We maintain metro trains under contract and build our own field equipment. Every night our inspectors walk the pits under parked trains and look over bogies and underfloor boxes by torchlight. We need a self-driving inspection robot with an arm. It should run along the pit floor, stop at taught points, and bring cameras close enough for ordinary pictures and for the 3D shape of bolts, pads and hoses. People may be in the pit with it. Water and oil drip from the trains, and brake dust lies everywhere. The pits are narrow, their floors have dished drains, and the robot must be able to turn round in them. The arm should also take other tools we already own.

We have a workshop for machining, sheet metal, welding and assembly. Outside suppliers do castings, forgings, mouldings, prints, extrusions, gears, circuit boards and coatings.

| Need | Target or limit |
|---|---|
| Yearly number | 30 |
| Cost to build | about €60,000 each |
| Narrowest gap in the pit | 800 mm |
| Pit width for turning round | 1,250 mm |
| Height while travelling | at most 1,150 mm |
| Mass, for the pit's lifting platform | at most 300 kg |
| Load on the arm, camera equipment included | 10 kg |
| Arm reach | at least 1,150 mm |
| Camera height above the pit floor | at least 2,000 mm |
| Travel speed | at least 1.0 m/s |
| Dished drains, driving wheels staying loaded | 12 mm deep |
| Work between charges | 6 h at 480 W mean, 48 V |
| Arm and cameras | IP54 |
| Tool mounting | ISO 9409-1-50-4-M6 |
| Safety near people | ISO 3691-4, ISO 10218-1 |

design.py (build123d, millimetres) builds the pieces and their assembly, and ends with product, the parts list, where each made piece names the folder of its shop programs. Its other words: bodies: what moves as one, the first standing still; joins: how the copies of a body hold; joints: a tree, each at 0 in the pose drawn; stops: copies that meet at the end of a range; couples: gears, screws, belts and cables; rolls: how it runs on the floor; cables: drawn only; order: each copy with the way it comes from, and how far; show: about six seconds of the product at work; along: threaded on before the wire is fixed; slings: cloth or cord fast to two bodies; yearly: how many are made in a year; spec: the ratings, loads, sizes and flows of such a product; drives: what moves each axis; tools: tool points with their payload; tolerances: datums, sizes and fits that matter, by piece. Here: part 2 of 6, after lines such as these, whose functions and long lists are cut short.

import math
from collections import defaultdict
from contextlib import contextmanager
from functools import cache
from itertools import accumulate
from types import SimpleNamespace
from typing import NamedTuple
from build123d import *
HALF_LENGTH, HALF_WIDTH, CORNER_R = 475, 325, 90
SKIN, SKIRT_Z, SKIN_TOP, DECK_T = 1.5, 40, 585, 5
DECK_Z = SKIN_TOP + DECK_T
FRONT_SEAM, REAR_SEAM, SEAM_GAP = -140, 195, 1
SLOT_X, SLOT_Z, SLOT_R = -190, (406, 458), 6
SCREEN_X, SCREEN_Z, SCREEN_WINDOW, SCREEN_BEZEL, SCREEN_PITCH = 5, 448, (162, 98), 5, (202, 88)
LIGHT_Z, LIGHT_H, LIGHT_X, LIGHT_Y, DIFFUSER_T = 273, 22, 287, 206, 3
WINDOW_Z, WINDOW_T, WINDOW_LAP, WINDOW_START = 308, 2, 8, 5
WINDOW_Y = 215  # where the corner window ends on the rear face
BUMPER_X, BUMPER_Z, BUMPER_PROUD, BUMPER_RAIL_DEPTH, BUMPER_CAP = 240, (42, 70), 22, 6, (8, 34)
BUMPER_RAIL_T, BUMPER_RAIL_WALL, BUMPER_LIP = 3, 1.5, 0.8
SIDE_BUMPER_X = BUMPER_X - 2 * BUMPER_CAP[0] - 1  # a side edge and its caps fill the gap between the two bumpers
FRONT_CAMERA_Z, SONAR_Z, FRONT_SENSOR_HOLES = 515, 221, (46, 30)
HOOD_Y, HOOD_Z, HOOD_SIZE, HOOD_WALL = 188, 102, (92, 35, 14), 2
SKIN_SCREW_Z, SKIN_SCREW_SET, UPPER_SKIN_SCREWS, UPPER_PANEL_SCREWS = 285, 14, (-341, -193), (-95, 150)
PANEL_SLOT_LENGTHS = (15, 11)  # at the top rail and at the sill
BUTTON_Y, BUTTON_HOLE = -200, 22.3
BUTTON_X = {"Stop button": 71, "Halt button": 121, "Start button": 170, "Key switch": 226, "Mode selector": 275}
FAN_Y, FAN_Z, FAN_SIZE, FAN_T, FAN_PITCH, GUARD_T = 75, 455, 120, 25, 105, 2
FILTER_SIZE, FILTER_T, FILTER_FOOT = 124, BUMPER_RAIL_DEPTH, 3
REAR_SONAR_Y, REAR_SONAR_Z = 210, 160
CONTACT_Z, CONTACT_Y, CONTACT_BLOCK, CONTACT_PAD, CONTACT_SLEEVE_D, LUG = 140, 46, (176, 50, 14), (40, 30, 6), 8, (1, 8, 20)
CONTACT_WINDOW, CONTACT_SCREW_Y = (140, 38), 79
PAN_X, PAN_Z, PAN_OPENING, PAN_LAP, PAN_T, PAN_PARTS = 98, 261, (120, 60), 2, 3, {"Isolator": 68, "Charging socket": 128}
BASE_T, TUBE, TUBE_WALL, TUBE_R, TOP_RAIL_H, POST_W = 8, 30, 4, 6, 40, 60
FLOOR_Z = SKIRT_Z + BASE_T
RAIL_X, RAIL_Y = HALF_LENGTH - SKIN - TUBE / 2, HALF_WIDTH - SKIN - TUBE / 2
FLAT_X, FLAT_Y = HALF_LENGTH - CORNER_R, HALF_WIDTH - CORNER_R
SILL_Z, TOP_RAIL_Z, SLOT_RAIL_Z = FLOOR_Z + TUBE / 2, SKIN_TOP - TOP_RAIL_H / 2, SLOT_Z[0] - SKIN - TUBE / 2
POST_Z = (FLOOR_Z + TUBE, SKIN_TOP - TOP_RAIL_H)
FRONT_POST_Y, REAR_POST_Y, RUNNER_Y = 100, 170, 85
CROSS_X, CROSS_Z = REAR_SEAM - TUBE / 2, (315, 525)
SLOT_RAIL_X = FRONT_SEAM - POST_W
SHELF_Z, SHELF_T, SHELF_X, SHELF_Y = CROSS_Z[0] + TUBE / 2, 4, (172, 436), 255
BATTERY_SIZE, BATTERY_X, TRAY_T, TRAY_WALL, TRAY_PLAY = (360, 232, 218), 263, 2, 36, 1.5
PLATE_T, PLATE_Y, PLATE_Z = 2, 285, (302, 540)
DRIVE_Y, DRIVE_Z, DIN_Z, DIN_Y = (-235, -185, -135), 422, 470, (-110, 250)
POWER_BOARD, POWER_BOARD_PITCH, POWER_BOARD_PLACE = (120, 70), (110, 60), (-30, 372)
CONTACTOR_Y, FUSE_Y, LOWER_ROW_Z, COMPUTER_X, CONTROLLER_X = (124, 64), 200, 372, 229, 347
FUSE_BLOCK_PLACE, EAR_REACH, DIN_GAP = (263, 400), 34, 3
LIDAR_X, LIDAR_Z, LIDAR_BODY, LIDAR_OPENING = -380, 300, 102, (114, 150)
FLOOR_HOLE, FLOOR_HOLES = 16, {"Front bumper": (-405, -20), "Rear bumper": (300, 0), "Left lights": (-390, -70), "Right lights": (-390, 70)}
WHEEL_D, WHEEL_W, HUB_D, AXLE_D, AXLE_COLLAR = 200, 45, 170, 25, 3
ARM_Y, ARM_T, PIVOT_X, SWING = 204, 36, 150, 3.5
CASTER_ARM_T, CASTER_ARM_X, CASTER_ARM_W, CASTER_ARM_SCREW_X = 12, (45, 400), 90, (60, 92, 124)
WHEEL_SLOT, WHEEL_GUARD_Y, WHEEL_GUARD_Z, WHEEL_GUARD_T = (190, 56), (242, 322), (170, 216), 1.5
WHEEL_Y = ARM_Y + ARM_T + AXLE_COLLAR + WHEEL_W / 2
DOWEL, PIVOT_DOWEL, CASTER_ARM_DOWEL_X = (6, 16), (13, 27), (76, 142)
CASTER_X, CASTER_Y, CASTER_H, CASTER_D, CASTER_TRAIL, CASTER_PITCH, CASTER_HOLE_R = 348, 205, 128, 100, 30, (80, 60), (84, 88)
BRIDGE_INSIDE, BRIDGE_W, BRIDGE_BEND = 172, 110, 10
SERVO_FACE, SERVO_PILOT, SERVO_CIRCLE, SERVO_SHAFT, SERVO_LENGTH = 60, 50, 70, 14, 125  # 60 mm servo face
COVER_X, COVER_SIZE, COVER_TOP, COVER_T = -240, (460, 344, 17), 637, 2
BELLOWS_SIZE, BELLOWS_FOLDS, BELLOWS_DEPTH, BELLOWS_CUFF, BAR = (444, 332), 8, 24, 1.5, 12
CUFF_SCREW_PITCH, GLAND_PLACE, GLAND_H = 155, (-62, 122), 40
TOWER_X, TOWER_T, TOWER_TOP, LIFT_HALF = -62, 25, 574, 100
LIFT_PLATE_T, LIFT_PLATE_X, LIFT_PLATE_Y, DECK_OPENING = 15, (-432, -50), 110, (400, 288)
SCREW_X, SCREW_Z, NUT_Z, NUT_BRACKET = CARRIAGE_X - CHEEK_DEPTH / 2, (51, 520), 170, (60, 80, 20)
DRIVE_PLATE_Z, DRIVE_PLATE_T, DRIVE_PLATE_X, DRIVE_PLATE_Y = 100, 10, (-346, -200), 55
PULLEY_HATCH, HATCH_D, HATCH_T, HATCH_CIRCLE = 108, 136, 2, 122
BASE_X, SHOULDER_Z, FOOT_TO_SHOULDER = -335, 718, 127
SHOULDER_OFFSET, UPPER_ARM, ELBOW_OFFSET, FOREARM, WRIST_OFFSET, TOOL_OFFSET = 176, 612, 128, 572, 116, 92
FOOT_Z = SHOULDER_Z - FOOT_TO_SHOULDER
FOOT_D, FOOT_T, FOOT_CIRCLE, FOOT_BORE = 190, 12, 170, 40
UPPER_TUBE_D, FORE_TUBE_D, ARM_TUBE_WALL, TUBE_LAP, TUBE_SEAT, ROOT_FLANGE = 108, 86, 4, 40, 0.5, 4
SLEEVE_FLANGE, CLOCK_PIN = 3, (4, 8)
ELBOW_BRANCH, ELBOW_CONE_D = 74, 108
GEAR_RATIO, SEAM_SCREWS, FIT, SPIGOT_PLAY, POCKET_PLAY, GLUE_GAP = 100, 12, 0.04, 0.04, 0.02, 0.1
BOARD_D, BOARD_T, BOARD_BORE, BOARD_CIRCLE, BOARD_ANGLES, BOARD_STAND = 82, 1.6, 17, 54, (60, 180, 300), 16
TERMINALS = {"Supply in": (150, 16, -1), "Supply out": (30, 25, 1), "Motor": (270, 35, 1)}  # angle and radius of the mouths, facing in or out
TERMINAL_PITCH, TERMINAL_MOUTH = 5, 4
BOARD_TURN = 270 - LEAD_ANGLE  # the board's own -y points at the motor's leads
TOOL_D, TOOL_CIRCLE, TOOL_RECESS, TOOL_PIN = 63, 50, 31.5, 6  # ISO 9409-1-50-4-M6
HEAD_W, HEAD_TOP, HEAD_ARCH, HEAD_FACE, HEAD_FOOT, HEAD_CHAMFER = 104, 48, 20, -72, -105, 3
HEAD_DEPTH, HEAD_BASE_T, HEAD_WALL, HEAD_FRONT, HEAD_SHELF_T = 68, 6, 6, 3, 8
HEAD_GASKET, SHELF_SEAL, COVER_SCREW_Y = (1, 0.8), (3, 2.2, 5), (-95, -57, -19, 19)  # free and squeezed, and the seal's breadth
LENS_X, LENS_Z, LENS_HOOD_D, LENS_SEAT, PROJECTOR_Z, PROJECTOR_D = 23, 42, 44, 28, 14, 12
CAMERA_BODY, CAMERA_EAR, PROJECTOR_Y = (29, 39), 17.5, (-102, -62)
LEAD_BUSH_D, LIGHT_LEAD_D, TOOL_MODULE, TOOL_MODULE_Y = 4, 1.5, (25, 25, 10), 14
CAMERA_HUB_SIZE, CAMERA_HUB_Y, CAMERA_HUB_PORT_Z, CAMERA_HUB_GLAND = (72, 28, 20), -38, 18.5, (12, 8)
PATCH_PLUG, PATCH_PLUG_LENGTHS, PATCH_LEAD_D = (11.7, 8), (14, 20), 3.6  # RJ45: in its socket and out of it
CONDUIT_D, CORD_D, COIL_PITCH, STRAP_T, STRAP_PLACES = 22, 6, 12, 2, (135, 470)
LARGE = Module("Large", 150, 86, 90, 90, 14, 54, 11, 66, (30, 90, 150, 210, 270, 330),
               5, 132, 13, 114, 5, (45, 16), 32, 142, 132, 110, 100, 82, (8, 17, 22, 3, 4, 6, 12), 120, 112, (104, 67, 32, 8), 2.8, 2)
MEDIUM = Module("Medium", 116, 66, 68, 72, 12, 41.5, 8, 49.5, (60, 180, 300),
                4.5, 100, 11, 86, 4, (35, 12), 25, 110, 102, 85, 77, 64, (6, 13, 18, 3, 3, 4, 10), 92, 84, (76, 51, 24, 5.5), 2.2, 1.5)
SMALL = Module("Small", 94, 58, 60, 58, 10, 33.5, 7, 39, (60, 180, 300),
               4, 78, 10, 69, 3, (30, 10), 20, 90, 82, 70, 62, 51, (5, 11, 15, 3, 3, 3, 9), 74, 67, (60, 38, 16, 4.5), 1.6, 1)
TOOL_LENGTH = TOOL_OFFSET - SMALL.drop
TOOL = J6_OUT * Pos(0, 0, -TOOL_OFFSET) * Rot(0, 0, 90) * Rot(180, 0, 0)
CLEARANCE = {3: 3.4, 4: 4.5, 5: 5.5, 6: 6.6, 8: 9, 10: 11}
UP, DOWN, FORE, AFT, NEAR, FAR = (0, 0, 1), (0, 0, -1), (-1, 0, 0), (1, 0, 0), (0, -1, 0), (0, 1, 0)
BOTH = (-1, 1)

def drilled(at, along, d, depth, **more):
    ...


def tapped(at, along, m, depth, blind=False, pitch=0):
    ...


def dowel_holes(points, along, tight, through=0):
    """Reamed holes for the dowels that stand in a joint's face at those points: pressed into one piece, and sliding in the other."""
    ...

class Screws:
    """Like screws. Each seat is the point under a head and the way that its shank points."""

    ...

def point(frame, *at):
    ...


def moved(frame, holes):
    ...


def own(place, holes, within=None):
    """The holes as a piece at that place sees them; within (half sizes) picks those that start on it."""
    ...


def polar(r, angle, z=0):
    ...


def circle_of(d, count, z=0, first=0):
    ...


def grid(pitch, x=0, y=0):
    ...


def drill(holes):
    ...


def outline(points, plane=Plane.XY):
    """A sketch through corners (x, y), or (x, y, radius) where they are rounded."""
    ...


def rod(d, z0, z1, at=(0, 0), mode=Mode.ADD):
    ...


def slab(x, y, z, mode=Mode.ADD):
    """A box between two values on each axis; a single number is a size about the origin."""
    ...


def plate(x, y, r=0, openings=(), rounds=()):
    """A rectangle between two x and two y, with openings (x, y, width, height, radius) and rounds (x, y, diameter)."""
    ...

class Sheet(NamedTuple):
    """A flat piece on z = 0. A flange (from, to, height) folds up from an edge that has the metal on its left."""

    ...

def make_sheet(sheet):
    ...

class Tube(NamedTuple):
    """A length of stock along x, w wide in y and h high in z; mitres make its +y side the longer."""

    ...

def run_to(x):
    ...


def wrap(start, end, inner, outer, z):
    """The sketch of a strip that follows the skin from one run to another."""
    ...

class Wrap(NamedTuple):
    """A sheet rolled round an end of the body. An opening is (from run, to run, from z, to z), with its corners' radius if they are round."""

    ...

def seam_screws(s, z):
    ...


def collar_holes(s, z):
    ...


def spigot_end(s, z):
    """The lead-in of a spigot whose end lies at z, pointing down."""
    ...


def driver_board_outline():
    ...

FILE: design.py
DRIVER_BOARD_HOLES = [tuple(polar(BOARD_CIRCLE / 2, a + BOARD_TURN))[:2] for a in BOARD_ANGLES]


def terminal(name):
    """The frame of a screw terminal on the board: its origin between the mouths, x along the way that they face."""
    angle, radius, facing = TERMINALS[name]
    return Rot(0, 0, angle) * Pos(radius, 0, BOARD_T + TERMINAL_MOUTH) * Rot(0, 0, 90 - 90 * facing)


def make_driver_board():
    return make_sheet(Sheet(driver_board_outline(), BOARD_T, [drilled((x, y, BOARD_T), DOWN, 3.2, BOARD_T) for x, y in DRIVER_BOARD_HOLES]))


# ---------------------------------------------------------------- arm: foot, tubes and tool flange
FOOT_H = FOOT_TO_SHOULDER - LARGE.drop
FOOT_AT = Pos(BASE_X, 0, FOOT_Z)
FOOT_SCREWS = Screws("Socket", 8, 25, [point(FOOT_AT, p) for p in circle_of(FOOT_CIRCLE, 4, -LIFT_PLATE_T, 45)], UP)
FOOT_PINS = [point(FOOT_AT, p) for p in circle_of(FOOT_CIRCLE, 2)]


def collar(s, end):
    """A turned collar's bore and lead-in, from its mouth at the height end downward."""
    return [(s.collar, end), (s.spigot + 1, end), (s.spigot, end - 0.5), (s.spigot, end - s.grip - 0.5)]


FOOT = [(FOOT_BORE, 0), (FOOT_D, 0), (FOOT_D, FOOT_T - 1), (FOOT_D - 2, FOOT_T), (LARGE.collar, FOOT_T), *collar(LARGE, FOOT_H), (LARGE.spigot - 6, FOOT_H - LARGE.grip - 0.5), (LARGE.spigot - 6, 8), (FOOT_BORE, 8)]
FOOT_HOLES = own(FOOT_AT, FOOT_SCREWS.thread(LIFT_PLATE_T, FOOT_T) + [drilled(p, UP, 8.05, FOOT_T, ream=True) for p in FOOT_PINS]) + collar_holes(LARGE, FOOT_H - LARGE.band / 2)

# Tubes and sleeves lie along their z axis, which is the link's x.
UPPER_TUBE_SPAN = (LARGE.branch + ROOT_FLANGE, UPPER_ARM - MEDIUM.branch - SLEEVE_FLANGE)
FORE_TUBE_SPAN = (ELBOW_BRANCH + SLEEVE_FLANGE, FOREARM - SMALL.branch - SLEEVE_FLANGE)


def arm_tube(s, d, span):
    """Both ends are bored to a seat, in which a sleeve is bonded with epoxy."""
    length, seat = span[1] - span[0], s.spigot + 2 * TUBE_SEAT
    end = [(s.spigot, TUBE_LAP + 1), (seat, TUBE_LAP + 1), (seat, 0.5), (seat + 1, 0), (d, 0)]
    return end + [(across, length - z) for across, z in reversed(end)]


def arm_tube_holes(d, span):
    """A pin at each end clocks the sleeve while its epoxy cures. Both holes lie on one line, so the link's axes come out parallel."""
    return [drilled((d / 2, 0, z), FORE, CLOCK_PIN[0] - 0.02, ARM_TUBE_WALL - TUBE_SEAT, ream=True) for z in (TUBE_LAP / 2, span[1] - span[0] - TUBE_LAP / 2)]


def lap_end(s, z):
    """The end of a sleeve that enters a tube, from the height z on."""
    lap = s.spigot + 2 * TUBE_SEAT - GLUE_GAP
    return [(lap, z), (lap, z + TUBE_LAP - 1), (lap - 2, z + TUBE_LAP), (s.cup, z + TUBE_LAP)]


def lap_hole(s, z):
    lap = lap_end(s, z)[0][0]
    return drilled((lap / 2, 0, z + TUBE_LAP / 2), FORE, CLOCK_PIN[0] + 0.02, (lap - s.cup) / 2, ream=True)


def sleeve(s, d):
    """It joins a tube to a collar (z below 0); both stop on its flange."""
    return [(s.cup, -s.grip), *spigot_end(s, -s.grip), (s.spigot - SPIGOT_PLAY, 0), (d, 0), (d, SLEEVE_FLANGE), *lap_end(s, SLEEVE_FLANGE)]


def spigot_holes(s):
    return seam_screws(s, -s.band / 2).thread((s.collar - s.spigot) / 2, (s.spigot - s.cup) / 2)


def sleeve_holes(s):
    return [*spigot_holes(s), lap_hole(s, SLEEVE_FLANGE)]


ROOT = [(LARGE.cup, -LARGE.grip), *spigot_end(LARGE, -LARGE.grip), (LARGE.spigot - SPIGOT_PLAY, 0), (LARGE.collar, 0), (LARGE.collar, ROOT_FLANGE - 2), (LARGE.collar - 4, ROOT_FLANGE),
        *lap_end(MEDIUM, ROOT_FLANGE), (MEDIUM.cup, -2), (LARGE.cup, -2)]
ROOT_HOLES = [*spigot_holes(LARGE), lap_hole(MEDIUM, ROOT_FLANGE)]

# The tool flange has its face on z = 0 and its collar above; the head's frame is that one turned over.
FLANGE_AT = TOOL * Rot(180, 0, 0)
FLANGE_FLOOR, SOCKET_Z = 13, 18
HEAD_SCREWS = Screws("Socket", 6, 16, circle_of(TOOL_CIRCLE, 4, HEAD_BASE_T, 45))
TOOL_FLANGE = [(0, 6), (TOOL_RECESS, 6), (TOOL_RECESS, 0), (TOOL_D - 1, 0), (TOOL_D, 0.5), (TOOL_D, 6.5), (SMALL.collar - 6, 6.5), (SMALL.collar, 9.5), *collar(SMALL, TOOL_LENGTH),
               (SMALL.spigot - 6, TOOL_LENGTH - SMALL.grip - 0.5), (SMALL.spigot - 6, FLANGE_FLOOR), (0, FLANGE_FLOOR)]
TOOL_FLANGE_HOLES = [*moved(Rot(180, 0, 0), HEAD_SCREWS.thread(HEAD_BASE_T, FLANGE_FLOOR)), drilled((0, -TOOL_CIRCLE / 2, 0), UP, TOOL_PIN, 7, blind=True, ream=True),
                     tapped((0, SMALL.collar / 2, SOCKET_Z), NEAR, 8, 8, pitch=1), *collar_holes(SMALL, TOOL_LENGTH - SMALL.band / 2)]

# ---------------------------------------------------------------- camera head, in the tool's frame
HEAD_INSIDE = HEAD_W / 2 - HEAD_WALL
HEAD_COVER_Z, HEAD_CEILING = HEAD_BASE_T + HEAD_GASKET[1], HEAD_DEPTH - HEAD_FRONT
COVER_SCREWS = Screws("Socket", 3, 12, [(i * (HEAD_W - HEAD_WALL) / 2, y, 0) for i in BOTH for y in COVER_SCREW_Y], UP)
SHELF_SCREWS = Screws("Socket", 4, 14, [(i * 36, HEAD_FACE + HEAD_SHELF_T / 2, 0) for i in BOTH], UP)
CAMERA_SCREWS = Screws("Socket", 3, 6, [(i * LENS_X, HEAD_FACE + HEAD_SHELF_T + 2, LENS_Z + j * CAMERA_EAR) for i in BOTH for j in BOTH], NEAR)
CAMERA_HUB_SCREWS = Screws("Socket", 3, 8, [(i * (CAMERA_HUB_SIZE[0] / 2 + 4.5), CAMERA_HUB_Y, HEAD_BASE_T + 2) for i in BOTH])
HEAD_SHELF_AT = Plane((0, HEAD_FACE, 0), x_dir=FORE, z_dir=FAR).location  # its y is the head's z
HEAD_ARCH_R = ((HEAD_W / 2) ** 2 + HEAD_ARCH**2) / (2 * HEAD_ARCH)
GROMMET_AT = Pos(0, HEAD_TOP - HEAD_ARCH_R, 22) * Rot(0, 0, 16) * Pos(0, HEAD_ARCH_R, 0) * Rot(-90, 0, 0)


def head_outline(inset=0, foot=HEAD_FOOT, corner=8):
    r, half = HEAD_ARCH_R - inset, HEAD_W / 2 - inset
    spring = HEAD_TOP - HEAD_ARCH_R + math.sqrt(r * r - half * half)
    with BuildSketch() as sketch:
        with BuildLine():
            Polyline((-half, spring), (-half, foot), (half, foot), (half, spring))
            RadiusArc((half, spring), (-half, spring), -r)
        make_face()
        fillet(sketch.vertices().group_by(Axis.Y)[-1], corner)
    return sketch.sketch


HEAD_BASE = Sheet(head_outline(), HEAD_BASE_T, HEAD_SCREWS.clear(HEAD_BASE_T) + COVER_SCREWS.clear(HEAD_BASE_T) + SHELF_SCREWS.clear(HEAD_BASE_T) + CAMERA_HUB_SCREWS.thread(2, HEAD_BASE_T)
                  + [drilled((0, TOOL_CIRCLE / 2, HEAD_BASE_T), DOWN, TOOL_PIN + 0.05, HEAD_BASE_T, ream=True)])
HEAD_SHELF_W, HEAD_SHELF_TOP = 2 * (HEAD_INSIDE - SHELF_SEAL[1]), HEAD_CEILING - SHELF_SEAL[1]
HEAD_SHELF = Sheet(plate(HEAD_SHELF_W, (HEAD_BASE_T, HEAD_SHELF_TOP), rounds=[(i * LENS_X, LENS_Z, LENS_SEAT) for i in BOTH]), HEAD_SHELF_T,
                   own(HEAD_SHELF_AT, SHELF_SCREWS.thread(HEAD_BASE_T) + CAMERA_SCREWS.thread(2))
                   + [drilled((x, PROJECTOR_Z, HEAD_SHELF_T), DOWN, d, HEAD_SHELF_T) for x, d in ((0, PROJECTOR_D + 0.1), (-LENS_X, LEAD_BUSH_D), (LENS_X, LEAD_BUSH_D))])
HEAD_COVER_HOLES = COVER_SCREWS.thread(HEAD_COVER_Z) + moved(GROMMET_AT, [drilled((0, 0, 0), DOWN, 9, HEAD_WALL)])


def head_gasket():
    """It lies under the cover's wall."""
    outside, inside = head_outline(), head_outline(HEAD_WALL, HEAD_FOOT - 1, 10)
    with BuildSketch() as sketch:
        add(outside)
        add(inside, mode=Mode.SUBTRACT)
    return Sheet(sketch.sketch, HEAD_GASKET[0], COVER_SCREWS.clear(HEAD_GASKET[0]))


def shelf_seal():
    """It is stuck round the shelf's three free edges, and the cover squeezes it by 27 %."""
    free, _, breadth = SHELF_SEAL
    inner, outer = [[(k * (HEAD_SHELF_W / 2 + more), y) for k, y in ((-1, HEAD_BASE_T), (-1, HEAD_SHELF_TOP + more), (1, HEAD_SHELF_TOP + more), (1, HEAD_BASE_T))] for more in (0, free)]
    return Sheet(outline(inner + [outer[3], (*outer[2], 2), (*outer[1], 2), outer[0]]), breadth)


def make_head_cover():
    outside, inside = head_outline(), head_outline(HEAD_WALL, HEAD_FOOT - 1, 10)
    with BuildPart() as part:
        extrude(Pos(0, 0, HEAD_COVER_Z) * outside, amount=HEAD_DEPTH - HEAD_COVER_Z, dir=UP)
        chamfer(part.edges().group_by(Axis.Z)[-1].sort_by(Axis.Y)[1:], HEAD_CHAMFER)
        extrude(inside, amount=HEAD_CEILING, dir=UP, mode=Mode.SUBTRACT)
        extrude(plate(2 * HEAD_INSIDE, (HEAD_FOOT - 10, HEAD_FACE), 4), amount=HEAD_DEPTH, mode=Mode.SUBTRACT)
        drill(HEAD_COVER_HOLES)
    return part.part


HOOD_LENGTH = HEAD_FACE - HEAD_FOOT
LENS_HOOD = [(24, 6), (LENS_SEAT - 1, 6), (LENS_SEAT + 0.06, 5.5), (LENS_SEAT + 0.06, 0), (LENS_HOOD_D, 0), (LENS_HOOD_D, 1 - HOOD_LENGTH), (LENS_HOOD_D - 2, -HOOD_LENGTH),
             (39, -HOOD_LENGTH), (39, 3 - HOOD_LENGTH), (33, 3 - HOOD_LENGTH), (33, -3), (24, -3)]


CAMERA_HUB_FACES = (CAMERA_HUB_Y - CAMERA_HUB_SIZE[1] / 2, CAMERA_HUB_Y + CAMERA_HUB_SIZE[1] / 2)
REARWARD = Rot(-90, 0, 0)  # z away from the lenses
CAMERA_PORTS = [Pos(k * LENS_X, HEAD_FACE + HEAD_SHELF_T + CAMERA_BODY[1], LENS_Z) * REARWARD for k in BOTH]
CAMERA_HUB_PORTS = [Pos(k * LENS_X, CAMERA_HUB_FACES[1], CAMERA_HUB_PORT_Z) * REARWARD for k in BOTH]


def patch_nose(play=0, mode=Mode.ADD):
    """The part of an RJ45 plug that enters its socket at z = 0, keyed by its latch."""
    (w, h), depth = PATCH_PLUG, PATCH_PLUG_LENGTHS[0]
    slab(w + play, h + play, (-depth, 0), mode)
    slab(6 + play, (-h / 2 - 2 - play / 2, 0), (-depth, 0), mode)


def make_patch_plug():
    with BuildPart() as part:
        patch_nose()
        loft([Pos(0, 0, z) * plate(w, h, 1.5) for z, w, h in ((0, 13, 9.5), (12, 13, 9.5), (PATCH_PLUG_LENGTHS[1], 6, 6))], ruled=True)
    return part.part


def make_head_camera():
    """One socket in its back brings power, trigger and data."""
    w, length = CAMERA_BODY
    with BuildPart() as part:
        slab(w, w, (0, length))
        slab(w, 2 * CAMERA_EAR + 6, (0, 2))
        rod(22, -32, 0)
        drill([drilled((0, j * CAMERA_EAR, 2), DOWN, CLEARANCE[3], 2) for j in BOTH])
        with Locations((0, 0, length)):
            patch_nose(0.1, Mode.SUBTRACT)
    return part.part


def make_camera_hub():
    """It lies under the cameras, with its ports facing the same way as theirs. The gland between the ports takes the cord's pull."""
    w, _, h = CAMERA_HUB_SIZE
    with BuildPart() as part:
        slab(w, CAMERA_HUB_FACES, (HEAD_BASE_T, HEAD_BASE_T + h))
        slab(w + 18, (CAMERA_HUB_Y - 5, CAMERA_HUB_Y + 5), (HEAD_BASE_T, HEAD_BASE_T + 2))
        with Locations(Pos(0, CAMERA_HUB_FACES[1], CAMERA_HUB_PORT_Z) * REARWARD):
            rod(CAMERA_HUB_GLAND[0], 0, CAMERA_HUB_GLAND[1])
        with Locations(CAMERA_HUB_PORTS):
            patch_nose(0.1, Mode.SUBTRACT)
        drill(CAMERA_HUB_SCREWS.clear(2))
    return part.part


def make_strap(d, width):
    """A hook-and-loop band round a tube or housing, with an eye for the conduit on its +x side."""
    with BuildPart() as part:
        with BuildSketch():
            Circle(d / 2 + STRAP_T)
            Circle(d / 2, mode=Mode.SUBTRACT)
        extrude(amount=width / 2, both=True)
        slab((d / 2 + 0.5, strap_eye(d)), 16, 20)
        rod(CONDUIT_D + 7, -10, 10, (strap_eye(d), 0))
        rod(CONDUIT_D + 1, -10, 10, (strap_eye(d), 0), Mode.SUBTRACT)
    return part.part


def strap_eye(d):
    return d / 2 + STRAP_T + CONDUIT_D / 2 + 5


def make_conduit_saddle():
    """A stick-on eye for the conduit, on the second wrist housing."""
    with BuildPart() as part:
        rod(SMALL.d + 2 * STRAP_T, -6, 6)
        rod(SMALL.d, -6, 6, mode=Mode.SUBTRACT)
        slab((-SMALL.d / 2 + 12, SMALL.d), 2 * SMALL.d, 20, Mode.SUBTRACT)
        slab((-strap_eye(SMALL.d), -SMALL.d / 2 - 0.5), 20, 12)
        with Locations(Pos(-strap_eye(SMALL.d), 0, 0) * Rot(90, 0, 0)):
            rod(CONDUIT_D + 7, -10, 10)
            rod(CONDUIT_D + 1, -10, 10, mode=Mode.SUBTRACT)
    return part.part


# ---------------------------------------------------------------- vehicle: where the screws sit
ABOUT = Rot(0, 0, 180)
ENDS = (Location(), ABOUT)  # rear and front


def on_sides(*spots, out=0):
    return [((x, k * (HALF_WIDTH + out), z), (0, -k, 0)) for x, z in spots for k in BOTH]


def on_end(end, *spots, out=0):
    return [((end * (HALF_LENGTH + out), y, z), (-end, 0, 0)) for y, z in spots]


PANEL_EDGE_X = (FRONT_SEAM + SKIN_SCREW_SET, REAR_SEAM - SKIN_SCREW_SET)
PANEL_SCREWS = Screws("Button", 4, 8, seats=on_sides(*[(x, TOP_RAIL_Z) for x in UPPER_PANEL_SCREWS], *[(x, SKIN_SCREW_Z) for x in PANEL_EDGE_X]))
FASCIA_SCREWS = Screws("Button", 6, 10, seats=on_sides(*[(x, TOP_RAIL_Z) for x in UPPER_SKIN_SCREWS]))
FRONT_SKIN_SCREWS = Screws("Button", 4, 8, seats=on_sides((FRONT_SEAM - SKIN_SCREW_SET, SKIN_SCREW_Z)))
REAR_SKIN_SCREWS = Screws("Button", 4, 8, seats=on_sides((REAR_SEAM + SKIN_SCREW_SET, SKIN_SCREW_Z)) + on_end(1, *[(k * 120, TOP_RAIL_Z) for k in BOTH]))
BUMPER_SCREWS = [Screws("Countersunk", 4, 12, seats=on_sides((end * 290, SILL_Z), out=BUMPER_RAIL_T) + on_end(end, *[(k * 180, SILL_Z) for k in BOTH], out=BUMPER_RAIL_T)) for end in (1, -1)]
SIDE_BUMPER_SCREWS = Screws("Countersunk", 4, 12, seats=on_sides(*[(x, SILL_Z) for x in PANEL_EDGE_X], out=BUMPER_RAIL_T))  # they hold the panels' feet too
DECK_SCREWS = Screws("Countersunk", 4, 12, [(x, k * RAIL_Y, DECK_Z) for x in (-300, 30, 330) for k in BOTH] + [(x, y, DECK_Z) for x, y in grid((2 * RAIL_X, 380))])
SCREEN_SCREWS = Screws("Button", 4, 8, [(x, -HALF_WIDTH, z) for x, z in grid(SCREEN_PITCH, SCREEN_X, SCREEN_Z)], FAR)
FAN_SCREWS = Screws("Button", 4, 40, seats=on_end(1, *[p for k in BOTH for p in grid((FAN_PITCH, FAN_PITCH), k * FAN_Y, FAN_Z)], out=FILTER_FOOT))
CONTACT_X = HALF_LENGTH - SKIN - CONTACT_BLOCK[2]
CONTACT_SCREWS = Screws("Button", 5, 12, [(HALF_LENGTH, k * CONTACT_SCREW_Y, CONTACT_Z) for k in BOTH], FORE)
PAD_SCREWS = Screws("Socket", 5, 16, [(CONTACT_X - LUG[0], k * CONTACT_Y, CONTACT_Z) for k in (-1, 0, 1)], AFT)
PAN_Y = RAIL_Y - TUBE / 2
PAN_SCREWS = Screws("Button", 4, 8, [(REAR_SEAM + k * POST_W / 4, PAN_Y - PAN_T, PAN_Z) for k in BOTH], FAR)
SLOT_SCREWS = Screws("Button", 4, 8, [(-RAIL_X, k * 200, SLOT_Z[0]) for k in BOTH])
SLOT_WALL_SCREWS = Screws("Button", 4, 8, [(SLOT_X - 15, k * 280, SLOT_Z[0]) for k in BOTH])
LIDAR_BRACKET_T = 4
LIDAR_BRACKET_SCREWS = Screws("Socket", 4, 8, [(-RAIL_X + TUBE / 2 + LIDAR_BRACKET_T, k * 63, SLOT_RAIL_Z) for k in BOTH], FORE)
LIDAR_SCREWS = Screws("Socket", 5, 10, [(x, y, LIDAR_Z - LIDAR_BRACKET_T) for x, y in grid((70, 70), LIDAR_X)], UP)
CASTERS = grid((2 * CASTER_X, 2 * CASTER_Y))
CASTER_SCREWS = [Screws("Socket", 8, 12, [(x, y, CASTER_H - 4) for x, y in grid(CASTER_PITCH, *at)], UP) for at in CASTERS]
ROCKER_Y = ARM_Y + ARM_T / 2
CASTER_ARM_SCREWS = [Screws("Socket", 8, 30, [(x, k * ROCKER_Y, CASTER_H + CASTER_ARM_T) for x in CASTER_ARM_SCREW_X]) for k in BOTH]
CASTER_ARM_DOWELS = [[Vector(x, k * ROCKER_Y, CASTER_H) for x in CASTER_ARM_DOWEL_X] for k in BOTH]
WHEEL_BAY = (FRONT_SEAM + POST_W / 2, REAR_SEAM - POST_W / 2)
WHEEL_GUARD_SCREWS = Screws("Button", 4, 8, seats=[((x - j * WHEEL_GUARD_T, k * RAIL_Y, WHEEL_GUARD_Z[0] + z), (j, 0, 0)) for x, j in zip(WHEEL_BAY, BOTH) for k in BOTH for z in (10, 30)])
PIVOT_SCREWS = Screws("Socket", 8, 20, [(PIVOT_X, k * ROCKER_Y + j * 24, SKIRT_Z) for k in BOTH for j in BOTH], UP)
PIVOT_DOWELS = [Vector(PIVOT_X + j * PIVOT_DOWEL[0], k * ROCKER_Y + j * PIVOT_DOWEL[1], FLOOR_Z) for k in BOTH for j in BOTH]
TOWER_FOOT_SCREWS = Screws("Socket", 8, 25, [(TOWER_X + TOWER_T / 2, y, SKIRT_Z) for y in (-85, -30, 30, 85)], UP)
TOWER_TIE_X = TOWER_X + TOWER_T + TUBE / 2
TOWER_TOP_SCREWS = Screws("Socket", 6, 20, [(TOWER_TIE_X - TUBE / 2 + TUBE_WALL, k * 85, TOP_RAIL_Z) for k in BOTH], FORE)
DRIVE_PLATE_TOP = DRIVE_PLATE_Z + DRIVE_PLATE_T
DRIVE_PLATE_SCREWS = Screws("Socket", 6, 70, [(x, k * 45, DRIVE_PLATE_TOP) for x in (DRIVE_PLATE_X[0] + 12, DRIVE_PLATE_X[1] - 12) for k in BOTH])
HATCH_AT = Pos(SCREW_X, 0, SKIRT_Z - HATCH_T)
HATCH_SCREWS = Screws("Button", 4, 8, [point(HATCH_AT, p) for p in circle_of(HATCH_CIRCLE, 3)], UP)
LATCH_SCREWS = Screws("Socket", 4, 8, [(RAIL_X + 2, k * y, POST_Z[0] + 3) for y in (25, 75) for k in BOTH])
PLATE_X = CROSS_X - TUBE / 2 - PLATE_T
PLATE_SCREWS = Screws("Socket", 4, 8, [(PLATE_X, k * 265, z) for k in BOTH for z in CROSS_Z], AFT)
UNIT_SCREWS = {"Servo drive": [(y, DRIVE_Z + k * 81) for y in DRIVE_Y for k in BOTH], "Contactor": [(y, LOWER_ROW_Z + k * EAR_REACH) for y in CONTACTOR_Y for k in BOTH],
               "Main fuse": [(FUSE_Y + k * EAR_REACH, LOWER_ROW_Z) for k in BOTH], "Branch fuse block": [(FUSE_BLOCK_PLACE[0], FUSE_BLOCK_PLACE[1] + k * 52) for k in BOTH]}
UNIT_SCREWS = {name: Screws("Button", 4, 8, [(PLATE_X - 3, y, z) for y, z in spots], AFT) for name, spots in UNIT_SCREWS.items()}
DIN_SCREWS = Screws("Button", 4, 6, [(PLATE_X - 1, y, DIN_Z) for y in (DIN_Y[0] + 10, DIN_Y[1] - 10)], AFT)
POWER_BOARD_STAND = 8
POWER_BOARD_SCREWS = Screws("Button", 3, 6, [(PLATE_X + PLATE_T - POWER_BOARD_STAND - BOARD_T, y, z) for y, z in grid(POWER_BOARD_PITCH, *POWER_BOARD_PLACE)], AFT)
SHELF_TOP = SHELF_Z + SHELF_T
COMPUTER_SCREWS = Screws("Button", 4, 8, [(x, y, SHELF_TOP + 3) for x, y in grid((40, 250), COMPUTER_X)])
CONTROLLER_SCREWS = Screws("Button", 4, 8, [(x, y, SHELF_TOP + 3) for x, y in grid((90, 474), CONTROLLER_X)])

# ---------------------------------------------------------------- frame
BASE_AT = Pos(0, 0, SKIRT_Z)
FRONT_CASTER_HOLE, REAR_CASTER_HOLE = [2 * r for r in CASTER_HOLE_R]
BASE_PLATE = Sheet(plate(2 * (HALF_LENGTH - 2), 2 * (HALF_WIDTH - 2), CORNER_R - 2, [(0, k * WHEEL_Y, *WHEEL_SLOT, 8) for k in BOTH] + [(x, y, REAR_CASTER_HOLE + 10, REAR_CASTER_HOLE, CASTER_HOLE_R[1] - 2) for x, y in CASTERS[2:]],
                         [(x, y, FRONT_CASTER_HOLE) for x, y in CASTERS[:2]] + [(SCREW_X, 0, PULLEY_HATCH)] + [(x, y, FLOOR_HOLE) for x, y in FLOOR_HOLES.values()]), BASE_T,
                   own(BASE_AT, PIVOT_SCREWS.clear(BASE_T) + dowel_holes(PIVOT_DOWELS, DOWN, True, BASE_T) + TOWER_FOOT_SCREWS.clear(BASE_T)
                       + DRIVE_PLATE_SCREWS.thread(DRIVE_PLATE_TOP - FLOOR_Z, BASE_T) + HATCH_SCREWS.thread(HATCH_T, BASE_T)))
FLOOR_GROMMET = [(FLOOR_HOLE - 4, 0), (FLOOR_HOLE + 0.2, 0), (FLOOR_HOLE + 0.2, BASE_T), (FLOOR_HOLE + 5, BASE_T), (FLOOR_HOLE + 4, BASE_T + 1.5), (FLOOR_HOLE - 4, BASE_T + 1.5)]
UPSIDE_DOWN = Rot(180, 0, 0)
BRIDGES_AT = [Pos(x, y, CASTER_H + BASE_T) * UPSIDE_DOWN for x, y in CASTERS[:2]]
BRIDGE_FLAT, BRIDGE_LEG = BRIDGE_INSIDE / 2 - BRIDGE_BEND, CASTER_H + BASE_T - FLOOR_Z
CASTER_BRIDGE = Sheet(plate(2 * BRIDGE_FLAT, BRIDGE_W), BASE_T, [tapped((x, y, BASE_T), DOWN, 8, BASE_T) for x, y in grid(CASTER_PITCH)],
                      [((k * BRIDGE_FLAT, -k * BRIDGE_W / 2), (k * BRIDGE_FLAT, k * BRIDGE_W / 2), BRIDGE_LEG) for k in BOTH], BRIDGE_BEND)
FRAME_THREADS = ([h for row in (PANEL_SCREWS, FASCIA_SCREWS, FRONT_SKIN_SCREWS, REAR_SKIN_SCREWS) for h in row.thread(SKIN, TUBE_WALL)] + DECK_SCREWS.thread(DECK_T, TUBE_WALL) + PAN_SCREWS.thread(PAN_T, TUBE_WALL)
                 + [h for row in (*BUMPER_SCREWS, SIDE_BUMPER_SCREWS) for h in row.thread(BUMPER_RAIL_T + SKIN, TUBE_WALL)] + SLOT_SCREWS.thread(SKIN, TUBE_WALL) + SLOT_WALL_SCREWS.thread(SKIN, TUBE_WALL)
                 + LIDAR_BRACKET_SCREWS.thread(LIDAR_BRACKET_T, TUBE_WALL) + LATCH_SCREWS.thread(3, TUBE_WALL) + PLATE_SCREWS.thread(PLATE_T, TUBE_WALL) + WHEEL_GUARD_SCREWS.thread(WHEEL_GUARD_T, TUBE_WALL)
                 + [drilled(p - a * (TUBE - TUBE_WALL), a, 12, TUBE_WALL) for p, a in TOWER_TOP_SCREWS.seats] + TOWER_TOP_SCREWS.clear(TUBE_WALL))
ACROSS, UPRIGHT = Rot(0, 0, -90), Rot(0, -90, 0)  # a tube along y with its +y side aft; one along z


def member(places, length, **section):
    """A frame tube with its places, and the holes that any of its copies needs."""
    tube, holes = Tube(length, **section), {}
    for place in places:
        for h in own(place, FRAME_THREADS, (length / 2, tube.w / 2, tube.h / 2)):
            holes[tuple(round(v, 1) for v in h.at)] = h
    return places, tube._replace(holes=list(holes.values()))


MITRE = 22.5
MITRE_CUT = TUBE * math.tan(math.radians(MITRE))
TIE_LENGTH = (CORNER_R - SKIN) * math.sqrt(2)
POST_MID, POST_LENGTH = sum(POST_Z) / 2, POST_Z[1] - POST_Z[0]
FRONT_POST_LENGTH = SLOT_RAIL_Z - TUBE / 2 - POST_Z[0]
INSIDE_WIDTH = 2 * RAIL_Y - TUBE
RUNNER_X = (BATTERY_X - BATTERY_SIZE[0] / 2, RAIL_X - TUBE / 2)

FRAME = {
    "Side sill": member([Pos(0, k * RAIL_Y, SILL_Z) * Rot(90 - 90 * k, 0, 0) for k in BOTH], 2 * FLAT_X),
    "End sill": member([end * Pos(RAIL_X, 0, SILL_Z) * ACROSS for end in ENDS], 2 * FLAT_Y),
    "Runner": member([Pos(sum(RUNNER_X) / 2, k * RUNNER_Y, SILL_Z) for k in BOTH], RUNNER_X[1] - RUNNER_X[0]),
    "Main post": member([Pos(x, k * RAIL_Y, POST_MID) * Rot(0, 0, 90 - 90 * k) * UPRIGHT for x in (FRONT_SEAM, REAR_SEAM) for k in BOTH], POST_LENGTH, h=POST_W),
    "Rear post": member([Pos(RAIL_X, k * REAR_POST_Y, POST_MID) * UPRIGHT for k in BOTH], POST_LENGTH),
    "Front post": member([Pos(-RAIL_X, k * FRONT_POST_Y, POST_Z[0] + FRONT_POST_LENGTH / 2) * UPRIGHT for k in BOTH], FRONT_POST_LENGTH),
    "Front rail": member([Pos(-RAIL_X, 0, SLOT_RAIL_Z) * ACROSS], 2 * FLAT_Y),
    "Slot rail": member([Pos(SLOT_RAIL_X, 0, SLOT_RAIL_Z) * ACROSS], 2 * RAIL_Y + 20, w=POST_W),
    "Cross rail": member([Pos(CROSS_X, 0, z) * ACROSS for z in CROSS_Z], INSIDE_WIDTH),
    "Shelf rail": member([Pos(RAIL_X - TUBE, 0, CROSS_Z[0]) * ACROSS], 2 * SHELF_Y),
    "Top side rail": member([Pos(0, k * RAIL_Y, TOP_RAIL_Z) * Rot(90 - 90 * k, 0, 0) for k in BOTH], 2 * FLAT_X - MITRE_CUT, h=TOP_RAIL_H, mitre=MITRE),
    "Top end rail": member([end * Pos(RAIL_X, 0, TOP_RAIL_Z) * ACROSS for end in ENDS], 2 * FLAT_Y - MITRE_CUT, h=TOP_RAIL_H, mitre=MITRE),
    "Corner tie": member([Pos(i * FLAT_X, j * FLAT_Y, TOP_RAIL_Z) * Rot(0, 0, math.degrees(math.atan2(j, i)) - 90) * Pos(0, (TIE_LENGTH - TUBE) / 2, 0) for i in BOTH for j in BOTH], TIE_LENGTH - MITRE_CUT, h=TOP_RAIL_H, mitre=MITRE),
    "Tower tie": member([Pos(TOWER_TIE_X, 0, TOP_RAIL_Z) * ACROSS], INSIDE_WIDTH, h=TOP_RAIL_H),
}
SHELF_AT = Pos(sum(SHELF_X) / 2, 0, SHELF_Z)
SHELF = Sheet(plate(SHELF_X[1] - SHELF_X[0], 2 * SHELF_Y, 5, [(CONTROLLER_X - sum(SHELF_X) / 2 - 5, k * 100, 70, 140, 10) for k in BOTH]), SHELF_T, own(SHELF_AT, COMPUTER_SCREWS.thread(3, SHELF_T) + CONTROLLER_SCREWS.thread(3, SHELF_T)))
TRAY_AT = Pos(BATTERY_X, 0, POST_Z[0])
TRAY_X, TRAY_Y = BATTERY_SIZE[0] / 2 + 0.5 - TRAY_T, BATTERY_SIZE[1] / 2 + TRAY_PLAY - TRAY_T
BATTERY_TRAY = Sheet(plate(2 * TRAY_X, 2 * TRAY_Y), TRAY_T, [], [((-k * (TRAY_X - 4), -k * TRAY_Y), (k * (TRAY_X - 4), -k * TRAY_Y), TRAY_WALL) for k in BOTH] + [((-TRAY_X, TRAY_Y - 4), (-TRAY_X, 4 - TRAY_Y), TRAY_WALL)], TRAY_T)
LATCH_AT = Pos(BATTERY_X + BATTERY_SIZE[0] / 2, 0, POST_Z[0])
BATTERY_LATCH = Sheet(plate((6, 28), 180), 3, own(LATCH_AT, LATCH_SCREWS.clear(3)), [((6, 90), (6, -90), 34)], 3)

# ---------------------------------------------------------------- skins and deck
SKIN_Z = (SKIRT_Z, SKIN_TOP)
LIGHT_RUN, LIGHT_SPAN = (LIGHT_Y, run_to(LIGHT_X)), (LIGHT_Z - LIGHT_H / 2, LIGHT_Z + LIGHT_H / 2)
WINDOW_RUN = (WINDOW_Y, run_to(FLAT_X + WINDOW_START))
LIGHT_OPENINGS = [(*sorted(k * r for r in LIGHT_RUN), *LIGHT_SPAN) for k in BOTH]
HOOD_SCREWS = [(k * HOOD_Y + j * 36, HOOD_Z + 16) for k in BOTH for j in BOTH]
FRONT_RUN, REAR_RUN, SLOT_RUN = run_to(SEAM_GAP / 2 - FRONT_SEAM), run_to(REAR_SEAM + SEAM_GAP / 2), run_to(-SLOT_X)
FRONT_HOLES = (own(ABOUT, FASCIA_SCREWS.clear(SKIN) + FRONT_SKIN_SCREWS.clear(SKIN) + BUMPER_SCREWS[1].clear(SKIN, BUMPER_RAIL_T))
               + [drilled((HALF_LENGTH, y, z), FORE, d, SKIN) for y, z, d in [(0, FRONT_CAMERA_Z, FRONT_SENSOR_HOLES[0] + 0.4), (0, SONAR_Z, FRONT_SENSOR_HOLES[1] + 0.4), *[(y, z, 3.2) for y, z in HOOD_SCREWS]]])
SLOT_OPENING, FASCIA_Z = (-SLOT_RUN, SLOT_RUN, *SLOT_Z, SLOT_R), sum(SLOT_Z) / 2
# The skin above the middle of the lidar's slot is rolled by itself, then butt welded on and ground flush
FRONT_FASCIA = Wrap((-FRONT_RUN, FRONT_RUN), (FASCIA_Z, SKIN_TOP), -SKIN, SKIN, [SLOT_OPENING], [h for h in FRONT_HOLES if h.at.Z > SLOT_Z[1]])
FRONT_SKIN = Wrap((-FRONT_RUN, FRONT_RUN), (SKIRT_Z, FASCIA_Z), -SKIN, SKIN, [SLOT_OPENING, *LIGHT_OPENINGS, *[(k * HOOD_Y - 28, k * HOOD_Y + 28, HOOD_Z + 6, HOOD_Z + 26) for k in BOTH]],
                  [h for h in FRONT_HOLES if h.at.Z < SLOT_Z[0]])
FAN_SLOTS = [(k * FAN_Y - 44, k * FAN_Y + 44, FAN_Z + 11 * row - 3, FAN_Z + 11 * row + 3) for k in BOTH for row in range(-4, 5)]
CONTACT_OPENING = (*[k * CONTACT_WINDOW[0] / 2 for k in BOTH], *[CONTACT_Z + k * CONTACT_WINDOW[1] / 2 for k in BOTH], 6)
REAR_SKIN = Wrap((-REAR_RUN, REAR_RUN), SKIN_Z, -SKIN, SKIN,
                 [*LIGHT_OPENINGS, *FAN_SLOTS, CONTACT_OPENING, *[(*sorted((k * (WINDOW_RUN[0] + WINDOW_LAP), k * (WINDOW_RUN[1] - WINDOW_LAP))), WINDOW_Z + WINDOW_LAP, POST_Z[1] - 5) for k in BOTH]],
                 REAR_SKIN_SCREWS.clear(SKIN) + BUMPER_SCREWS[0].clear(SKIN, BUMPER_RAIL_T) + FAN_SCREWS.clear(SKIN, FILTER_FOOT) + CONTACT_SCREWS.clear(SKIN)
                 + [drilled((HALF_LENGTH, k * REAR_SONAR_Y, REAR_SONAR_Z), FORE, FRONT_SENSOR_HOLES[1] + 0.4, SKIN) for k in BOTH])
CORNER_WINDOW = Wrap(WINDOW_RUN, (WINDOW_Z, SKIN_TOP), 0, WINDOW_T)
DIFFUSER = Wrap((LIGHT_RUN[0] + 0.4, LIGHT_RUN[1] - 0.4), (LIGHT_SPAN[0] + 0.4, LIGHT_SPAN[1] - 0.4), -SKIN, DIFFUSER_T)
LIGHT_STRIP = Wrap((LIGHT_RUN[0] - 6, LIGHT_RUN[1] + 6), (LIGHT_SPAN[0] - 6, LIGHT_SPAN[1] + 6), -SKIN - 5, 5)
BUMPER_RUNS, SIDE_BUMPER_RUNS = (-run_to(BUMPER_X), run_to(BUMPER_X)), (run_to(SIDE_BUMPER_X), run_to(-SIDE_BUMPER_X))
# Four holes, of which two are used, so that the one rail fits either side.
SIDE_BUMPER_HOLES = [h for end in ENDS for h in own(end, SIDE_BUMPER_SCREWS.clear(BUMPER_RAIL_T)) if h.at.Y > 0]


def mirrored_corner(z):
    """Turns a piece of the +y corner over about the height z, so that it fits the -y corner."""
    return Pos(0, 0, 2 * z) * UPSIDE_DOWN


def bumper_layer(runs, inner, outer, inset, mode=Mode.ADD):
    """A band along the bumper, between two distances from the skin, so far inside the rail's upper and lower faces."""
    z0, z1 = BUMPER_Z[0] + inset, BUMPER_Z[1] + 1 - inset
    extrude(wrap(*runs, inner, outer, z0), amount=z1 - z0, dir=UP, mode=mode)


def make_bumper_rail(runs, holes):
    """The switching edge's C-rail, which its maker bends to the corners; those of the sides are straight."""
    with BuildPart() as part:
        bumper_layer(runs, 0, BUMPER_RAIL_DEPTH, 0)
        bumper_layer(runs, BUMPER_RAIL_T, BUMPER_RAIL_DEPTH - 1, BUMPER_RAIL_WALL, Mode.SUBTRACT)
        bumper_layer(runs, BUMPER_RAIL_T, BUMPER_RAIL_DEPTH + 1, BUMPER_RAIL_WALL + BUMPER_LIP, Mode.SUBTRACT)
        drill(holes)
    return part.part


def make_bumper_edge(runs):
    """The rubber profile of a switching edge. Its foot snaps into the rail, and peels out to bare the rail's screws."""
    z0, z1 = BUMPER_Z
    with BuildPart() as part:
        extrude(wrap(*runs, BUMPER_RAIL_DEPTH, BUMPER_PROUD, z0), amount=z1 - z0, dir=UP)
        outer = [e for e in part.edges() if e.bounding_box().size.Z < 0.01 and (abs(e.center().X) > HALF_LENGTH + BUMPER_PROUD - 1 or abs(e.center().Y) > HALF_WIDTH + BUMPER_PROUD - 1
                 or e.geom_type == GeomType.CIRCLE and e.radius > CORNER_R + BUMPER_PROUD - 1)]
        fillet(outer, 7)
        bumper_layer(runs, BUMPER_RAIL_T + 0.2, BUMPER_RAIL_DEPTH + 1, BUMPER_RAIL_WALL + BUMPER_LIP + 0.1)
        bumper_layer(runs, BUMPER_RAIL_T + 0.2, BUMPER_RAIL_DEPTH - 1, BUMPER_RAIL_WALL + 0.1)
    return part.part


PANEL_W = REAR_SEAM - FRONT_SEAM - SEAM_GAP
PANEL_MID = (FRONT_SEAM + REAR_SEAM) / 2
PANELS_AT = [Plane((PANEL_MID, k * (HALF_WIDTH - SKIN), 0), x_dir=(-k, 0, 0), z_dir=(0, k, 0)).location for k in BOTH]
PANEL_SEATS = own(PANELS_AT[0], PANEL_SCREWS.clear(SKIN) + SIDE_BUMPER_SCREWS.clear(SKIN, BUMPER_RAIL_T), (PANEL_W, SKIN_TOP, SKIN))
PANEL_SLOTS = [(h.at.X, z, length, h.d, 2.2) for z, length in zip((TOP_RAIL_Z, SILL_Z), PANEL_SLOT_LENGTHS) for h in PANEL_SEATS if abs(h.at.Y - z) < 1]
PANEL_HOLES = [h for h in PANEL_SEATS if abs(h.at.Y - SKIN_SCREW_Z) < 1]
SIDE_PANEL = Sheet(plate(PANEL_W, SKIN_Z, 0, [*PANEL_SLOTS, (PANEL_MID - PAN_X, PAN_Z, *PAN_OPENING, 8)]), SKIN, PANEL_HOLES)
SCREEN_PANEL = Sheet(plate(PANEL_W, SKIN_Z, 0, [*PANEL_SLOTS, (SCREEN_X - PANEL_MID, SCREEN_Z, *SCREEN_WINDOW, 2)]), SKIN, PANEL_HOLES + own(PANELS_AT[0], SCREEN_SCREWS.clear(SKIN)))
PAN_AT = Plane((PAN_X, PAN_Y - PAN_T, PAN_Z), x_dir=FORE, z_dir=FAR).location


def service_pan():
    """It hangs on a main post behind the far panel, and keeps the isolator and the charging socket sunk below the skin"""
    front, half = [size / 2 + PAN_LAP - PAN_T for size in PAN_OPENING]
    post, height = PAN_X - REAR_SEAM + POST_W / 2, PAN_T + TUBE - 0.5
    walls = [((front, 4 - half), (front, half - 4)), ((front - 4, half), (post + 1, half)), ((post + 1, -half), (front - 4, -half))]
    sketch = plate((post - POST_W + TUBE_R, front), 2 * half, rounds=[(PAN_X - x, 0, BUTTON_HOLE) for x in PAN_PARTS.values()])
    return Sheet(sketch, PAN_T, own(PAN_AT, PAN_SCREWS.clear(PAN_T)), [(a, b, height) for a, b in walls], PAN_T)


def slot_sheet(inset, back, opening=None):
    x, y, r = inset - HALF_LENGTH, HALF_WIDTH - inset, CORNER_R - inset
    with BuildSketch() as sketch:
        add(outline([(x, -y, r), (back, -y), (back, y), (x, y, r)]))
        if opening:
            with Locations((LIDAR_X, 0)):
                RectangleRounded(*opening, 15, mode=Mode.SUBTRACT)
    return sketch.sketch


SLOT_FLOOR_AT, SLOT_CEILING_AT = Pos(0, 0, SLOT_Z[0] - SKIN), Pos(0, 0, SLOT_Z[1])
SLOT_HALF = HALF_WIDTH - SKIN - 0.5
SLOT_FLOOR = Sheet(slot_sheet(SKIN + 0.5, SLOT_X - SKIN, LIDAR_OPENING), SKIN, own(SLOT_FLOOR_AT, SLOT_SCREWS.clear(SKIN) + SLOT_WALL_SCREWS.clear(SKIN)),
                   [((SLOT_X - SKIN, -SLOT_HALF), (SLOT_X - SKIN, SLOT_HALF), SLOT_Z[1] - SLOT_Z[0] + 1)], SKIN)
SLOT_CEILING = Sheet(slot_sheet(SKIN, SLOT_X + 4), SKIN)
LIDAR_BRACKET_AT = Pos(-RAIL_X + TUBE / 2, 0, LIDAR_Z - LIDAR_BRACKET_T)
LIDAR_BRACKET = Sheet(plate((2 * LIDAR_BRACKET_T, 116), 146), LIDAR_BRACKET_T, own(LIDAR_BRACKET_AT, LIDAR_SCREWS.clear(LIDAR_BRACKET_T) + LIDAR_BRACKET_SCREWS.clear(LIDAR_BRACKET_T)),
                      [((2 * LIDAR_BRACKET_T, 73), (2 * LIDAR_BRACKET_T, -73), 105)], LIDAR_BRACKET_T)

BAR_LENGTHS = (BELLOWS_SIZE[0] - 2 * BELLOWS_CUFF, BELLOWS_SIZE[1] - 2 * BELLOWS_CUFF - 2 * BAR)
BAR_PITCHES = (380, 220)
BAR_SPOTS = [Pos(COVER_X, 0, 0) * end * Pos(0, BAR_LENGTHS[1] / 2 + BAR / 2, 0) for end in ENDS], [Pos(COVER_X, 0, 0) * end * ACROSS * Pos(0, BAR_LENGTHS[0] / 2 - BAR / 2, 0) for end in ENDS]
BAR_POINTS = [point(at, k * pitch / 2, 0, 0) for spots, pitch in zip(BAR_SPOTS, BAR_PITCHES) for at in spots for k in BOTH]
DECK_BAR_SCREWS = Screws("Countersunk", 4, 12, [(p.X, p.Y, SKIN_TOP) for p in BAR_POINTS], UP)
COVER_BAR_SCREWS = Screws("Button", 4, 8, [(p.X, p.Y, COVER_TOP) for p in BAR_POINTS])
BAR_Z = (DECK_Z + BAR / 2, COVER_TOP - COVER_T - BAR / 2)
CUFF_SCREWS = [Screws("Button", 4, 8, seats=[((COVER_X + j * CUFF_SCREW_PITCH, k * BELLOWS_SIZE[1] / 2, z), (0, -k, 0)) for j in (-1, 0, 1) for k in BOTH]) for z in BAR_Z]
BARS = [Tube(length, [tapped((k * pitch / 2, 0, BAR / 2), DOWN, 4, BAR) for k in BOTH] + [tapped((j * CUFF_SCREW_PITCH, BAR / 2, 0), NEAR, 4, BAR) for j in cuffs], BAR, BAR, wall=0)
        for length, pitch, cuffs in zip(BAR_LENGTHS, BAR_PITCHES, ((-1, 0, 1), ()))]
DECK_AT = Pos(0, 0, SKIN_TOP)
DECK = Sheet(plate(2 * HALF_LENGTH, 2 * HALF_WIDTH, CORNER_R, [(COVER_X, 0, *DECK_OPENING, 10)], [(x, BUTTON_Y, BUTTON_HOLE) for x in BUTTON_X.values()]), DECK_T, own(DECK_AT, DECK_SCREWS.clear(DECK_T) + DECK_BAR_SCREWS.clear(DECK_T)))


def make_hood():
    """It covers an air vent in the front skin, and is open below. It stands on x = 0."""
    w, h, proud = HOOD_SIZE
    with BuildPart() as part:
        extrude(outline([(0, 0), (proud, 0), (proud, h - 12, 6), (3, h), (0, h)], Plane.XZ), amount=w / 2, both=True)
        extrude(outline([(0, 0), (proud - HOOD_WALL, 0), (proud - HOOD_WALL, h - 13, 4), (2, h - 3), (0, h - 3)], Plane.XZ), amount=31, both=True, mode=Mode.SUBTRACT)
        drill([drilled((0, y - HOOD_Y, z - HOOD_Z), AFT, 2.3, 9.5, blind=True) for y, z in HOOD_SCREWS[2:]])
    return part.part


# The block lies behind the skin, with its three pads flush in a window: minus, pilot and plus.
CONTACT_AT = Plane((CONTACT_X, 0, CONTACT_Z), x_dir=FAR, z_dir=AFT).location
PAD_SUNK = 4
CONTACT_POCKETS = [(k * CONTACT_Y, 0, CONTACT_PAD[0] + 0.6, CONTACT_PAD[1] + 0.6, 4.3) for k in (-1, 0, 1)]
CONTACT_BLOCK_HOLES = own(CONTACT_AT, CONTACT_SCREWS.thread(SKIN, CONTACT_BLOCK[2])) + [drilled((x, y, 0), UP, CONTACT_SLEEVE_D + 0.1, CONTACT_BLOCK[2] - PAD_SUNK) for x, y, *_ in CONTACT_POCKETS]
LUGS_AT = [CONTACT_AT * Pos(k * CONTACT_Y, 0, 0) * Rot(0, 0, -90 * k) for k in (-1, 0, 1)]
CONTACT = Sheet(plate(*CONTACT_PAD[:2], 4), CONTACT_PAD[2], [tapped((0, 0, 0), UP, 5, CONTACT_PAD[2])])


def make_contact_block():
    with BuildPart() as part:
        extrude(plate(*CONTACT_BLOCK[:2], 6), amount=CONTACT_BLOCK[2])
        for x, y, w, h, r in CONTACT_POCKETS:
            extrude(Pos(x, y, CONTACT_BLOCK[2]) * plate(w, h, r), amount=-PAD_SUNK, mode=Mode.SUBTRACT)
        drill(CONTACT_BLOCK_HOLES)
    return part.part


def make_cable_lug():
    """A ring lug with its barrel along y. The screw clamps it on the contact through a brass sleeve, so that no plastic lies in the joint."""
    thick, reach, length = LUG
    with BuildPart() as part:
        rod(12, -thick, 0)
        slab(6, (0, reach), (-thick, 0))
        slab(6, (reach, length), (-6, 0))
        rod(5.3, -thick, 0, mode=Mode.SUBTRACT)
    return part.part


# ---------------------------------------------------------------- running gear
# A drive unit's frame has its origin on the axle, at the swing arm's inner face, and z pointing inward.
DRIVES_AT = {side: Plane((0, k * ARM_Y, WHEEL_D / 2), x_dir=AFT, z_dir=(0, -k, 0)).location for side, k in (("left", -1), ("right", 1))}
AXLE_BEARING, AXLE_KEY, CIRCLIP = (25, 47, 12), (8, 7, 28), (23.9, 32, 1.2)  # bearing 6005, key DIN 6885, ring DIN 471
BEARING_Z = (-19, -ARM_T)
WHEEL_Z = (-ARM_T - AXLE_COLLAR - WHEEL_W, -ARM_T - AXLE_COLLAR)
CIRCLIP_Z = (BEARING_Z[0] + AXLE_BEARING[2], WHEEL_Z[0] - 1.3)
GEARBOX_SCREWS = Screws("Socket", 5, 16, circle_of(SERVO_CIRCLE, 4, 8))
SERVO_SCREWS = Screws("Socket", 5, 16, circle_of(SERVO_CIRCLE, 4, 7, 45))
ARM_H = 2 * CASTER_H - WHEEL_D  # the caster arm lies on its upper edge
AXLE_SEAT = AXLE_BEARING[1] - 0.02
